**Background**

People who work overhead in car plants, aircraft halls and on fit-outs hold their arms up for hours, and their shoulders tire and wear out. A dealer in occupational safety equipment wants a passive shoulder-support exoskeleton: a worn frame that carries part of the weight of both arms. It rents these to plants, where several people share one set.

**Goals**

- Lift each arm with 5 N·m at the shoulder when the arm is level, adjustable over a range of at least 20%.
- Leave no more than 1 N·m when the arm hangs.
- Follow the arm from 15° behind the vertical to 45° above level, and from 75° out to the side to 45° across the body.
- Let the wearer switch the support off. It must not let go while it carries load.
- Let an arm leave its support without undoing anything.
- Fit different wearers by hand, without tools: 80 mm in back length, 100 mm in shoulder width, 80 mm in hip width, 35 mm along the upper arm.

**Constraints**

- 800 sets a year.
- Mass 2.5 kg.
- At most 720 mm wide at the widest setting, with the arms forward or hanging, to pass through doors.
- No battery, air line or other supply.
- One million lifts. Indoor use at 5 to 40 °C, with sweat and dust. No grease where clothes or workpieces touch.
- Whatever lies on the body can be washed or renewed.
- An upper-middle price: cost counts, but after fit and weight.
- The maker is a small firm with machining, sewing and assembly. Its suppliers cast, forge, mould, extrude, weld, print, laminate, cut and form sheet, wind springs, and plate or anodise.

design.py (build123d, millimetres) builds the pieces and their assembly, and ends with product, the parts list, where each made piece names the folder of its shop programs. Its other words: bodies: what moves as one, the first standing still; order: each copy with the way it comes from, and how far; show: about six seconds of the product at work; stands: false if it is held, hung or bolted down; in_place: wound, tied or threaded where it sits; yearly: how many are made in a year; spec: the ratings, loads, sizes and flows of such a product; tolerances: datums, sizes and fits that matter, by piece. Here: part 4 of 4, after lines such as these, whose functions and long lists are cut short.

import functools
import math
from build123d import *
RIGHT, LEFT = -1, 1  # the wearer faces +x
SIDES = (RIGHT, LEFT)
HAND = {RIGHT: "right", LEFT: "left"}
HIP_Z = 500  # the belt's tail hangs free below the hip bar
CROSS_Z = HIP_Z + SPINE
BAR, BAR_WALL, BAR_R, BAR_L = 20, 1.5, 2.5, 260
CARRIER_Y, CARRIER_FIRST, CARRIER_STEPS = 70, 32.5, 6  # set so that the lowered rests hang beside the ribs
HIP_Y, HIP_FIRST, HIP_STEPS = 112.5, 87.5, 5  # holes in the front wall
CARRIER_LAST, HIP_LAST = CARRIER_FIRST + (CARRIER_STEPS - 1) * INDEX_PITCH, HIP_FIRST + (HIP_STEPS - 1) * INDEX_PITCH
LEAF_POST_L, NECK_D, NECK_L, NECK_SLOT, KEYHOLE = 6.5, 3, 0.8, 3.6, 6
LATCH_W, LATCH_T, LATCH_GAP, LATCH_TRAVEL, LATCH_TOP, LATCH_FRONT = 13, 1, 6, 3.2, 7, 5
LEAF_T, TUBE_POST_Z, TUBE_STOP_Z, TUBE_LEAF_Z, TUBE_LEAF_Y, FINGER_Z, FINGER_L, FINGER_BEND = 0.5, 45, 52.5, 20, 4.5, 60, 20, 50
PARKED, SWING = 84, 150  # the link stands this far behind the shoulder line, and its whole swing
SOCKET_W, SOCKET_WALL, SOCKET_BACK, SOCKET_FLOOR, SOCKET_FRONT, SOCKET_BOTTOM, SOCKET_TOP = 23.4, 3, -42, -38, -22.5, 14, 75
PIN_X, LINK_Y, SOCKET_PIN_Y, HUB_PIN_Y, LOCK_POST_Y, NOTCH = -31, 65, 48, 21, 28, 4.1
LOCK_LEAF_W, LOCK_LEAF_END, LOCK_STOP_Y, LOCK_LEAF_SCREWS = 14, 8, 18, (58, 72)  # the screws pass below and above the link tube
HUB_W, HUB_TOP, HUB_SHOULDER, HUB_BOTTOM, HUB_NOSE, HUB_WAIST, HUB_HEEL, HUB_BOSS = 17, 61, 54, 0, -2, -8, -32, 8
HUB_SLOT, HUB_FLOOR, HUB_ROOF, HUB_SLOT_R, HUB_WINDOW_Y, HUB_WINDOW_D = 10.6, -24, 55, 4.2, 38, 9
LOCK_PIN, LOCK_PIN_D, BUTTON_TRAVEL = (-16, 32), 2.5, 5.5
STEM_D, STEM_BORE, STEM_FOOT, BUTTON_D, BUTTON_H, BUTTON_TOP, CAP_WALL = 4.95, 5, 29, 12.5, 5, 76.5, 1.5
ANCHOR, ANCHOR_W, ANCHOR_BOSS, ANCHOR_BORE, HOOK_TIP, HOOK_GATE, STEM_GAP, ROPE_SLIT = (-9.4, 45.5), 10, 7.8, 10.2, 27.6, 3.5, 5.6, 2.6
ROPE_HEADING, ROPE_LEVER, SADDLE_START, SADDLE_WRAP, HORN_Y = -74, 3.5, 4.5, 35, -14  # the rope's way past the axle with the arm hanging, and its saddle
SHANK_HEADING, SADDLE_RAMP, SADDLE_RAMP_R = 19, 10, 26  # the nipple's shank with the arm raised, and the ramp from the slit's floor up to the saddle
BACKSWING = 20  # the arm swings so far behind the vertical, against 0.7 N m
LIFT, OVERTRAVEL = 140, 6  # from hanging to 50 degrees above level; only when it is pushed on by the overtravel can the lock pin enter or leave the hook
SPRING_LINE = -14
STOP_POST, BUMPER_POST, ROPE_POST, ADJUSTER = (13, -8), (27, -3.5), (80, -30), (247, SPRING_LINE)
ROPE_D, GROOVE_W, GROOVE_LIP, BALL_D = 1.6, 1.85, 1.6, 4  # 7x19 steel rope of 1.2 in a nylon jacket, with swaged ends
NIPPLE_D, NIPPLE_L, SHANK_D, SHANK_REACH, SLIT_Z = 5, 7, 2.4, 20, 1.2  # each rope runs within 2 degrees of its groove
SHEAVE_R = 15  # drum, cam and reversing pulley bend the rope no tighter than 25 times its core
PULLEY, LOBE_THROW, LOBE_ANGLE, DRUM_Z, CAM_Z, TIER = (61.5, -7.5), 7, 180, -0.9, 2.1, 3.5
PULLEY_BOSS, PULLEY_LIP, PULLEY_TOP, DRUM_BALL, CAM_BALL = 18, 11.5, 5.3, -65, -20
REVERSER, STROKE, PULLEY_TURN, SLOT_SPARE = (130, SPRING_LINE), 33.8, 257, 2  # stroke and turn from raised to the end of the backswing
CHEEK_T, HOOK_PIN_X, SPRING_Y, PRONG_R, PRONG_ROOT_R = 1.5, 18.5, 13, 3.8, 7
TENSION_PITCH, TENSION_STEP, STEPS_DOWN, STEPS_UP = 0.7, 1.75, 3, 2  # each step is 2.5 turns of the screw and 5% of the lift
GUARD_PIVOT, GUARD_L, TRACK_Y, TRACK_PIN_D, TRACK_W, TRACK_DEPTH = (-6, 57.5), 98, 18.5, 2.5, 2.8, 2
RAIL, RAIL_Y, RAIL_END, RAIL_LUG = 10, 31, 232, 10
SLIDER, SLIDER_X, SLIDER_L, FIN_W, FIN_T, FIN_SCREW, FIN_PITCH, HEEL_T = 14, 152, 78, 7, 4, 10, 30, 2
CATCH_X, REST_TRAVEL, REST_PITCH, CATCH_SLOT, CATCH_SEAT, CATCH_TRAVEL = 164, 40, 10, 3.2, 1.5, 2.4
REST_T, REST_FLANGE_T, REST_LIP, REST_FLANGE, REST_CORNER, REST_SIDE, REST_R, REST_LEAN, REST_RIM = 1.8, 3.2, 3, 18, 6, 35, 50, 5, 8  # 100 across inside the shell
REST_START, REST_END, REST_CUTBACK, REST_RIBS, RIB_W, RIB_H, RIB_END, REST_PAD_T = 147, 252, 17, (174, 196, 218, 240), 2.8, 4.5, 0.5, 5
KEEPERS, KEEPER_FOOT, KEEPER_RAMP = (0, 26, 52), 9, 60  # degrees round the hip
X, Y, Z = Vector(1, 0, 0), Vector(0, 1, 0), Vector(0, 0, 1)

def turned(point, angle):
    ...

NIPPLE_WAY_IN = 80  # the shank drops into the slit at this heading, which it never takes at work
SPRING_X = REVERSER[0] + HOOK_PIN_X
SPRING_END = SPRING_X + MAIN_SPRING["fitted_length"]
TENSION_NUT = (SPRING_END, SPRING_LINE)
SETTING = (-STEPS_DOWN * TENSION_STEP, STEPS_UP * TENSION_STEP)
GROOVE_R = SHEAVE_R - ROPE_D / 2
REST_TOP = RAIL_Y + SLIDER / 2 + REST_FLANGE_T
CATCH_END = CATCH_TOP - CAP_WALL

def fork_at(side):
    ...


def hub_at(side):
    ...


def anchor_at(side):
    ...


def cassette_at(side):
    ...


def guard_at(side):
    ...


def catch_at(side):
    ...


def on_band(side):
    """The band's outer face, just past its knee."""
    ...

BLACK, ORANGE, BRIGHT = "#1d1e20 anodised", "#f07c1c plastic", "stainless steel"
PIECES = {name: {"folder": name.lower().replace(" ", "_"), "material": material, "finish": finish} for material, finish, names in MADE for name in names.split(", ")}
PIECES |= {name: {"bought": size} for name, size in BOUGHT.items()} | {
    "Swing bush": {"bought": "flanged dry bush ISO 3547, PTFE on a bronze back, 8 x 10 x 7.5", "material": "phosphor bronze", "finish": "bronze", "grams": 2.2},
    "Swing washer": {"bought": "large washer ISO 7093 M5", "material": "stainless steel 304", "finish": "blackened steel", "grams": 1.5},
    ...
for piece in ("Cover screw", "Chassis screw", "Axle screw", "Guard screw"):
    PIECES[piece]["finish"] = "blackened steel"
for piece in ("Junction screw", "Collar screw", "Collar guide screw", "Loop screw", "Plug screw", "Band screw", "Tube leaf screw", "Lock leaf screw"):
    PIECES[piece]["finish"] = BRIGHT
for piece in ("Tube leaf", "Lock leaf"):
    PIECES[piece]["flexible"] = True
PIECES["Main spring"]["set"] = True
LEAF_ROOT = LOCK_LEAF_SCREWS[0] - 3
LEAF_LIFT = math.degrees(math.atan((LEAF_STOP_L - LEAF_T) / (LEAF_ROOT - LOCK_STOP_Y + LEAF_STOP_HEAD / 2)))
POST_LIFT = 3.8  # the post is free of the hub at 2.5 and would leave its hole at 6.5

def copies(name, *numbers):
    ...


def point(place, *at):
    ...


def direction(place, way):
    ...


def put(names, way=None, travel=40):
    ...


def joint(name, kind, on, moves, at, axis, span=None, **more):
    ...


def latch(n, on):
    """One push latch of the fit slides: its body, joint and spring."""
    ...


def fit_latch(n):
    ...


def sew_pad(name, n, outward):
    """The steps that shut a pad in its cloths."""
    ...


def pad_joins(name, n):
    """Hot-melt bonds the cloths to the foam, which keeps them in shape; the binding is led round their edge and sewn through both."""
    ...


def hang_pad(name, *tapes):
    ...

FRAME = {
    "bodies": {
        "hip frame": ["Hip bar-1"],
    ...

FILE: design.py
def one_side(side):
    """All that one side adds: its bodies, joints, springs and ropes, and the steps that build it."""
    n, hand = SIDES.index(side) + 1, HAND[side]
    hub, cassette, fork, guard = hub_at(side), cassette_at(side), fork_at(side), guard_at(side)

    def each(name, count):
        return copies(name, *range((n - 1) * count + 1, n * count + 1))

    def one(name):
        return f"{name}-{n}"

    def ones(names):
        return [one(name) for name in names.split(", ")]

    def pairs(names):
        return [copy for name in names.split(", ") for copy in each(name, 2)]

    def own(name):
        return f"{hand.title()} {name}-1"

    def my(name):
        return f"{hand} {name}"

    def rope(body, centre, radius, angle, z=0):
        at = Vector(centre) + Vector(turned((radius, 0), angle))
        return [my(body), point(cassette, at.X, at.Y, z), direction(cassette, Vector(turned((0, -1), angle)))]

    ahead, axis = (Vector(direction(hub, way)) for way in (X, Z))
    out, flank, tube, off_band = -axis * side, Y * side, Vector(direction(fork, X)), Vector(direction(on_band(side), Z))
    plates, cheeks, rears, lift_bushes, swing_bushes, axles, shims, axle_screws, track_pins, sleeves, rollers, posts, springs, ladders = (each(name, 2) for name in (
        "Chassis plate", "Pulley cheek", "Rear cheek", "Lift bush", "Swing bush", "Pulley axle", "Bearing shim", "Axle screw", "Track pin", "Short sleeve", "Guide roller",
        "Stop post", "Main spring", "Ladder lock"))
    screws, cover_screws = each("Chassis screw", 8), each("Cover screw", 10)
    inner, outer = each("Inner ring", 2) + [one("Reverser inner ring")], each("Outer ring", 2) + [one("Reverser outer ring")]
    balls, plugs, clip_pins = each("Rope ball", 3), each("Spring plug", 4), each("Clip pin", 4)
    (tube_post, socket_post), (tube_stop, socket_stop), (link_plug, slider_plug) = (copies(name, n, 2 + n) for name in ("Leaf post", "Leaf stop", "Hole plug"))
    keepers, tension_stop = each("Keeper", len(KEEPERS)), f"Stop pin-{4 + n}"
    bodies = {
        "hip": ones("Hip block, Hip band, Hip pad, Hip facing, Hip liner, Hip binding, Hip strap, Strap clamp") + pairs("Band screw, Band nut, Clamp screw, Clamp nut") + keepers
               + [own("belt"), f"Latch spring-{2 + n}"] + ["Belt buckle-1", "Belt buckle prongs-1"] * (side == LEFT),
        "shoulder": ones("Carrier, Latch spring, Tube leaf, Strap loop, Shoulder tube, Fork, Swing stop, Swing pin, Lifter tab, Swing washer, Swing screw, Chest pad, Chest facing, Chest liner, Chest binding, Strap slider")
                    + [tube_post, tube_stop, *ladders] + pairs("Tube leaf screw, Loop screw, Loop nut, Fork pin")
                    + [own(f"{name} strap") for name in ("shoulder", "lifter", "lower", "chest")] + ["Chest buckle-1", "Chest buckle prongs-1"] * (side == LEFT),
        "link": ones("Knuckle, Link tube, Socket, Socket pin, Lock leaf") + pairs("Swing bush, Lock leaf screw") + [socket_stop, link_plug],
        "lock post": [socket_post],
        "hub": ones("Hub, Hub pin, Hub strip, Hub buffer, Buffer screw, Button spring") + pairs("Lift bush, Guard spacer, Guard screw"),
        "button": ones("Button stem, Button cap, Lock pin"),
        "anchor": [one("Anchor block")],
        "nipple": [one("Rope nipple")],
        "cassette": ones("Cover A, Cover B, Lift axle, Bumper, Rope post, Adjuster post, Rail") + pairs("Chassis plate, Axle screw")
                    + posts + each("Chassis post", 3) + screws + cover_screws + inner[:2] + axles[:1] + sleeves + balls[2:] + [tension_stop],
        "tension screw": [one("Tension screw")],
        "rear frame": ones("Tension nut, Pointer") + pairs("Rear cheek, Rear pin") + springs + plugs[2:],
        "double pulley": [one("Double pulley")] + outer[:2] + balls[:2],
        "pulley frame": pairs("Pulley cheek, Hook pin, Bearing shim") + axles[1:] + inner[2:] + rollers + plugs[:2],
        "reversing pulley": [one("Reversing pulley")] + outer[2:],
        "guard": ones("Guard, Guard clip") + track_pins + clip_pins,
        "rest": [one("Slider"), own("rest shell"), own("rest pad"), f"Latch spring-{5 + n}", slider_plug] + each("Rest screw", 3) + each("Rest washer", 3),
        "catch": ones("Catch pin, Catch cap"),
    }
    j2, barrel = point(hub, 0, 0), point(anchor_at(side), *ANCHOR, SLIT_Z)
    joints = [
        joint(my("hip width"), "slide", "hip frame", my("hip"), [0, side * HIP_Y, HIP_Z], flank, [HIP_FIRST - HIP_Y, HIP_LAST - HIP_Y],
              after={my("hip latch"): LATCH_TRAVEL}, holds_by=[f"Lock post-{2 + n}", "Hip bar-1"]),
        joint(my("width"), "slide", "upper frame", my("shoulder"), [0, side * CARRIER_Y, CROSS_Z], flank,
              [CARRIER_FIRST - CARRIER_Y, CARRIER_LAST - CARRIER_Y], after={my("width latch"): LATCH_TRAVEL}, holds_by=[one("Lock post"), "Crossbar-1"]),
        # J1 is free at any lift. The lowered rests hang clear of a wearer who is as wide as the hip pads.
        joint(my("swing"), "hinge", my("shoulder"), my("link"), point(fork, 0, 0), -Z * side, [0, SWING], holds_by="hand"),
        joint(my("coupling"), "slide", my("link"), my("hub"), point(hub, PIN_X, LOCK_POST_Y), -Z, [0, HUB_SHOULDER - SOCKET_BOTTOM],
              after={my("lock leaf"): LEAF_LIFT}, comes_out=True, holds_by=[socket_post, one("Hub")]),
        joint(my("lock post"), "slide", my("link"), my("lock post"), point(hub, (SOCKET_BACK + SOCKET_FLOOR) / 2, LOCK_POST_Y), -ahead, [0, POST_LIFT]),
        joint(my("button"), "slide", my("hub"), my("button"), point(hub, LOCK_PIN[0], HUB_ROOF + 3), -Z, [0, BUTTON_TRAVEL]),
        # J2. Switched off, anchor and cassette swing on the hub as one (park). Raised fully, the anchor latches, and the cassette works against its springs (lift).
        joint(my("park"), "hinge", my("hub"), my("anchor"), j2, axis, [-BACKSWING, LIFT + OVERTRAVEL], after={my("button"): BUTTON_TRAVEL}, holds_by="hand"),
        joint(my("lift"), "hinge", my("anchor"), my("cassette"), j2, axis, [-LIFT - BACKSWING, 0], after={my("park"): LIFT}, holds_by="load"),
        joint(my("nipple"), "hinge", my("anchor"), my("nipple"), barrel, axis),
        joint(my("double pulley"), "hinge", my("cassette"), my("double pulley"), point(cassette, *PULLEY), axis),
        joint(my("spring stroke"), "slide", my("cassette"), my("pulley frame"), point(cassette, *REVERSER), Z, [0, STROKE]),
        joint(my("reversing pulley"), "hinge", my("pulley frame"), my("reversing pulley"), point(cassette, *REVERSER), axis),
        joint(my("tension screw"), "hinge", my("cassette"), my("tension screw"), point(cassette, *ADJUSTER), Z, [360 * travel / TENSION_PITCH for travel in SETTING]),
        joint(my("setting"), "slide", my("cassette"), my("rear frame"), point(cassette, *TENSION_NUT), -Z, list(SETTING)),
        joint(my("guard"), "hinge", my("hub"), my("guard"), point(guard, 0, 0), axis),
        joint(my("rest"), "slide", my("cassette"), my("rest"), point(cassette, CATCH_X, RAIL_Y), -Z, [0, REST_TRAVEL],
              after={my("catch"): CATCH_TRAVEL}, holds_by=[one("Catch pin"), one("Rail")]),
        joint(my("catch"), "slide", my("rest"), my("catch"), point(cassette, CATCH_X, RAIL_Y), -out, [0, CATCH_TRAVEL]),
    ]
    joins = [
        [one("Link tube"), one("Knuckle"), "weld"], [one("Link tube"), one("Socket"), "weld"],  # TIG; the weldment is then brought back to T6
        *[[a, b, "press"] for group, mates in (
            (each("Fork pin", 2) + [one("Swing stop")], [one("Fork")]), (swing_bushes, [one("Knuckle")]), ([one("Socket pin")], [one("Socket")]),
            ([one("Hub pin")] + lift_bushes, [one("Hub")]), (ones("Lock pin, Button cap"), [one("Button stem")]), ([link_plug], [one("Link tube")]), ([slider_plug], [one("Slider")]),
            (outer[:2], [one("Double pulley")]), (outer[2:], [one("Reversing pulley")]),
            (inner[:2], axles[:1]), (inner[2:], axles[1:]), (each("Hook pin", 2) + axles[1:], cheeks), (each("Rear pin", 2), rears), ([tension_stop], plates),
            (track_pins + clip_pins, ones("Guard clip, Guard")), ([one("Catch pin")], [one("Catch cap")])) for a in group for b in mates],
        *[[pin, plug, "press"] for pin, plug in zip(pairs("Hook pin, Rear pin"), plugs)],
        [one("Carrier"), one("Shoulder tube"), "clamp"],
        [own("rest pad"), own("rest shell"), "glue"],  # self-adhesive; it is peeled off and renewed
        [one("Hub strip"), one("Hub"), "glue"],  # self-adhesive
        *pad_joins("Hip", n), *pad_joins("Chest", n), [one("Strap slider"), one("Chest facing"), "sew"],
        *[[own(f"{name} strap"), one("Chest facing"), "sew"] for name in ("shoulder", "chest")],
        # The pull of belt and lower strap goes through webbing alone to the clamp on the band; the pad only hangs on it.
        [own("lower strap"), own("belt"), "sew"], [own("belt"), one("Hip strap"), "sew"], *[[copy, one("Hip facing"), "sew"] for copy in (one("Hip strap"), *keepers)],
        [ladders[0], own("shoulder strap"), "sew"], [ladders[1], one("Chest facing"), "sew"],  # each ladder lock is sewn on by a short loop of webbing
        [own("lifter strap"), ladders[0], "tie"], [own("lower strap"), ladders[1], "tie"],  # threaded round the bar and held by its grip
        # These ends go round a bar and are bar-tacked to themselves
        [own("shoulder strap"), one("Strap loop"), "tie"], [own("lifter strap"), one("Lifter tab"), "tie"],
        *[[own("belt"), "Belt buckle-1", "sew"], [own("chest strap"), "Chest buckle-1", "sew"]] * (side == LEFT),  # each buckle's housing is sewn into the end of its strap
    ]

    def group(name, *steps):
        return {"group": my(name), "steps": list(steps)}

    def stack(*layers):
        return [put(layer, axis) for layer in layers]

    def fit_leaf(name, post, stop, back, to_eye):
        return [group(name.lower() + " and post", put(one(name)), {"put": [post], "path": [list(to_eye * KEYHOLE), list(back * 10)]}),
                put("@" + my(name.lower() + " and post"), back, 15), put(each(name + " screw", 2) + [stop], back, 15)]

    order = [
        put(one("Hip block"), flank), *fit_latch(2 + n), put(one("Carrier"), flank, BAR_L / 2), *fit_latch(n), put(one("Stop pin"), X),
        *[put(copies(name, n, 2 + n), flank) for name in ("Tube insert", "End plug", "Plug screw")],
        put(one("Hip band"), X), put(each("Band screw", 2), flank, 20), put(each("Band nut", 2), -flank, 15),
        put(one("Shoulder tube"), Z, 60), *fit_leaf("Tube leaf", tube_post, tube_stop, -X, -Z),
        put(one("Strap loop"), X), put(each("Loop nut", 2), Z, 10), put(each("Loop screw", 2), -X),
        put(one("Fork"), tube), put(each("Fork pin", 2), direction(fork, Y * side)), put(one("Swing stop"), Z),
        group("link", put(one("Link tube")), put(one("Knuckle"), -out), put(one("Socket"), out), put(swing_bushes[0], Z * side), put(swing_bushes[1], -Z * side),
              put([one("Socket pin"), link_plug], out)),
        put("@" + my("link"), ahead), put(one("Swing pin"), Z), *[put(copy, -Z, 15) for copy in ones("Lifter tab, Swing washer, Swing screw")],
        # The bushes reach through the hub's walls and carry the anchor block; the axle slides in by hand.
        group("hub", put(one("Hub")), put(one("Hub pin"), axis), put(one("Hub buffer"), -Z), put(one("Buffer screw"), -Z), put(one("Button stem"), Z), put(one("Lock pin"), axis),
              put(one("Button spring"), Z), put(one("Button cap"), Z), put(one("Anchor block"), ahead), put(lift_bushes[1], -axis), *stack(lift_bushes[0], *ones("Lift axle, Hub strip")),
              put(one("Rope nipple"), axis) | {"turn": {"at": barrel, "axis": list(axis), "angle": NIPPLE_WAY_IN - SHANK_HEADING}}),
        group("double pulley", put(one("Double pulley")), put(balls[0], -axis), *stack(balls[1], [inner[0], outer[0]], [inner[1], outer[1]], axles[0], sleeves[1]), put(sleeves[0], -axis)),
        group("reversing pulley", put(one("Reversing pulley")), put([inner[2], outer[2]], axis)),
        group("rope end", put(one("Rope post")), put(balls[2], Z)),
        *[group(spring, put([front, rear]), put(spring, Z, 100)) for spring, front, rear in zip(springs, plugs, plugs[2:])],
        group("spring pack", put(cheeks[0]), *stack(each("Hook pin", 2) + axles[1:], shims[0], "@" + my("reversing pulley"), shims[1], *["@" + my(spring) for spring in springs], cheeks[1],
                                                    each("Rear pin", 2), rears[1], rollers[1]),
              *[put(copy, -axis) for copy in (one("Tension nut"), rears[0], rollers[0])],
              group("adjuster", put(one("Adjuster post")), put(one("Tension screw"), -Z)), put("@" + my("adjuster"), -Z)),
        # The tension screw is backed off 14.5 mm from the setting as drawn, so that springs and ropes lie slack until the chassis is shut; it is then wound up, and its stop pin driven in.
        group("cassette", put(plates[0]), *stack(each("Chassis post", 3) + posts, one("Rail"), "@" + my("hub")), put(screws[:4] + axle_screws[:1], -axis),
              *stack(one("Bumper"), "@" + my("double pulley"), "@" + my("spring pack"), "@" + my("rope end"), plates[1], screws[4:] + axle_screws[1:], tension_stop),
              put(one("Pointer"), out), *stack(one("Cover A"), cover_screws[5:]), put(one("Cover B"), -axis), put(cover_screws[:5], -axis),
              put(one("Guard"), ahead, 80), put(one("Guard clip"), ahead), put(track_pins[:1] + clip_pins[::2], axis), put(track_pins[1:] + clip_pins[1::2], -axis),
              *[put(copy, axis * s) for name in ("Guard spacer", "Guard screw") for copy, s in zip(each(name, 2), SIDES)],
              put(one("Slider"), -Z, 120), put(one("Catch pin"), -out), put([f"Latch spring-{5 + n}", slider_plug], out), put(one("Catch cap"), out),
              put(own("rest shell"), ahead, 100), put(each("Rest washer", 3), ahead), put(each("Rest screw", 3), ahead), put(own("rest pad"), ahead, 100)),
        put("@" + my("cassette"), -Z, 50), *fit_leaf("Lock leaf", socket_post, socket_stop, -ahead, Z),
    ]
    harness = [
        group("hip pad", *sew_pad("Hip", n, flank), *[put(layer, flank) for layer in (one("Hip strap"), keepers)]),
        {"put": ["@" + my("hip pad")], "along": one("Hip band")}, put(one("Strap clamp"), off_band), put(each("Clamp screw", 2), off_band), put(each("Clamp nut", 2), -off_band, 15),
        {"put": [own("shoulder strap")], "in_place": "threaded"},
        group("chest pad", *sew_pad("Chest", n, X), put(one("Strap slider"), X)), put("@" + my("chest pad"), -X), put(ladders, X),
        {"put": [own("lifter strap")], "in_place": "threaded"},
    ]
    anchor, lobe = turned(ANCHOR, 90 - LIFT - OVERTRAVEL), Vector(PULLEY) + Vector(turned((LOBE_THROW, 0), LOBE_ANGLE))
    reach, shank = Vector(anchor) - Vector(PULLEY), Vector(anchor) + Vector(turned((SHANK_REACH, 0), SHANK_HEADING + 90 - LIFT - OVERTRAVEL))
    onto_cam = math.degrees(math.atan2(reach.Y, reach.X) - math.acos(SHEAVE_R / reach.length))
    off_drum = math.degrees(math.atan2(REVERSER[0] - PULLEY[0], PULLEY[1] - SPRING_LINE))
    return {
        "bodies": {my(name): members for name, members in bodies.items()}, "joints": joints, "joins": joins, "order": order, "harness": harness,
        "stops": [{"joint": my("swing"), "at": at, "between": ones("Knuckle, Swing stop")} for at in (0, SWING)]
                 + [{"joint": my("park"), "at": -BACKSWING, "between": [posts[0], one("Hub buffer")]}, {"joint": my("park"), "at": LIFT + OVERTRAVEL, "between": ones("Anchor block, Hub")},
                    {"joint": my("lift"), "at": 0, "between": ones("Bumper, Anchor block")}, {"joint": my("lock leaf"), "at": LEAF_LIFT, "between": [my("lock leaf"), socket_stop]},
                    {"joint": my("lift"), "at": -LIFT - BACKSWING, "between": [posts[0], one("Hub buffer")]},
                    {"joint": my("setting"), "at": SETTING[0], "between": [rears[0], tension_stop]}, {"joint": my("setting"), "at": SETTING[1], "between": [one("Tension nut"), plates[0]]}],
        "loops": [{"between": [my("cassette"), my("guard")], "type": "slot", "at": point(guard, GUARD_L, 0), "axis": list(axis), "along": list(Z)}],
        "couples": [{"follows": my("double pulley"), "drive": my("lift"), "ratio": -PULLEY_TURN / (LIFT + BACKSWING), "cable": True},
                    {"follows": my("nipple"), "drive": my("lift"), "ratio": (SHANK_HEADING - ROPE_HEADING) / (LIFT + BACKSWING), "cable": True},
                    {"follows": my("spring stroke"), "drive": my("double pulley"), "ratio": STROKE / PULLEY_TURN, "cable": True},
                    {"follows": my("reversing pulley"), "drive": my("double pulley"), "ratio": 0.5, "cable": True},
                    {"follows": my("setting"), "drive": my("tension screw"), "ratio": TENSION_PITCH / 360, "between": ones("Tension nut, Tension screw")}],
        "limbs": [{"name": my("lock leaf"), "of": one("Lock leaf"), "box": [[-LOCK_LEAF_W, 0, -1], [LOCK_LEAF_W, LEAF_ROOT, 2]],
                   "at": point(hub, SOCKET_BACK - LEAF_T / 2, LEAF_ROOT), "axis": list(-axis), "range": [0, LEAF_LIFT]}],
        "followers": [{"joint": my("lock post"), "between": [socket_post, my("lock leaf")], "toward": -1}],
        "slings": [[own("lower strap"), my("shoulder"), my("hip")]] + [[own("belt"), "right hip", "left hip"], [own("chest strap"), "right shoulder", "left shoulder"]] * (side == RIGHT),
        "springs": [{"copy": spring, "from": [my("pulley frame"), point(cassette, SPRING_X, SPRING_LINE + s * SPRING_Y)],
                     "to": [my("rear frame"), point(cassette, SPRING_END, SPRING_LINE + s * SPRING_Y)]} for spring, s in zip(springs, SIDES)]
                   + [{"copy": one("Button spring"), "from": [my("hub"), point(hub, LOCK_PIN[0], HUB_TOP)], "to": [my("button"), point(hub, LOCK_PIN[0], BUTTON_TOP - BUTTON_H)]},
                      {"copy": f"Latch spring-{5 + n}", "from": [my("rest"), point(catch_at(side), 0, 0, SLIDER / 2)], "to": [my("catch"), point(catch_at(side), 0, 0, CATCH_END)]}],
        # Steel ropes: from the anchor's nipple over the cam, and from the drum round the reversing pulley to the rope post. Nothing is electric.
        "cables": [{"d": ROPE_D, "finish": BRIGHT, "through": [
                        rope("nipple", shank, 0, onto_cam, SLIT_Z), rope("cassette", PULLEY, SHEAVE_R, onto_cam, CAM_Z),
                        *[rope("double pulley", PULLEY, SHEAVE_R, LOBE_ANGLE + a, CAM_Z) for a in (160, 90)],
                        *[rope("double pulley", lobe, SHEAVE_R, LOBE_ANGLE + a, CAM_Z) for a in (90, 30)], rope("double pulley", lobe, GROOVE_R, LOBE_ANGLE + CAM_BALL, CAM_Z)]},
                   {"d": ROPE_D, "finish": BRIGHT, "through": [
                        rope("double pulley", PULLEY, GROOVE_R, LOBE_ANGLE + DRUM_BALL, DRUM_Z), rope("cassette", PULLEY, SHEAVE_R, off_drum, DRUM_Z),
                        rope("pulley frame", REVERSER, SHEAVE_R, off_drum), rope("reversing pulley", REVERSER, SHEAVE_R, 0), rope("pulley frame", REVERSER, SHEAVE_R, -90),
                        rope("cassette", Vector(ROPE_POST) - X * BALL_D / 2, 0, -90)]}],
        # With the arm level the springs lift the cassette and 2.5 kg of arm in the middle of the trough.
        "tools": [{"on": own("rest shell"), "at": point(cassette, (REST_START + REST_END) / 2, REST_TOP - REST_SIDE - REST_R, side * (REST_R + 24)), "payload_kg": 2.5}],
    }


PARTS = [FRAME, latch(5, "hip frame"), *map(one_side, SIDES), latch(1, "right shoulder"), latch(2, "left shoulder"), latch(3, "right hip"), latch(4, "left hip")]


def gathered(key):
    return [item for part in PARTS for item in part.get(key, [])]


def arms(seconds, **moves):
    return {"move": {f"{hand} {name}": value for hand in HAND.values() for name, value in moves.items()}, "seconds": seconds}


product = {
    "name": "Passive shoulder-support exoskeleton",
    "yearly": 800,
    "pieces": PIECES,
    "bodies": {name: members for part in PARTS for name, members in part["bodies"].items()},
    **{key: gathered(key) for key in ("joins", "joints", "stops", "loops", "couples", "limbs", "followers", "slings", "springs", "cables", "tools")},
    "order": gathered("order") + hang_pad("Back", 1, 2) + hang_pad("Lumbar", 3, 4) + gathered("harness") + [
        *[put([f"{name} buckle-1", f"{name} buckle prongs-1"], X) for name in ("Belt", "Chest")],
        *[{"put": [f"{hand} belt-1", f"{hand} chest strap-1"], "in_place": "threaded"} for hand in ("Left", "Right")],
        {"put": ["Left lower strap-1", "Right lower strap-1"], "in_place": "threaded"}],
    "show": [arms(0.8, swing=55, park=50, button=BUTTON_TRAVEL), arms(0.8, park=LIFT + OVERTRAVEL), arms(0.15, button=0), arms(0.15, park=LIFT),
             arms(0.5, lift=-50, swing=PARKED), arms(0.9, lift=-LIFT - BACKSWING), arms(1, lift=-40), arms(0.6, lift=0, swing=40),
             arms(0.15, park=LIFT + OVERTRAVEL), arms(0.15, button=BUTTON_TRAVEL), arms(1.1, park=0, swing=0), arms(0.15, button=0)],
    # Each clip is seated on its guard in one jig, and the six pin holes are drilled and reamed through both; the two then stay a pair.
    "tolerances": {"together": [["Guard", "Guard clip"]]},
    "stands": False,  # it is worn
    "spec": {"grams": 2500, "loads": [{"joint": f"{hand} lift", "newton_metres": 5} for hand in HAND.values()]},
}
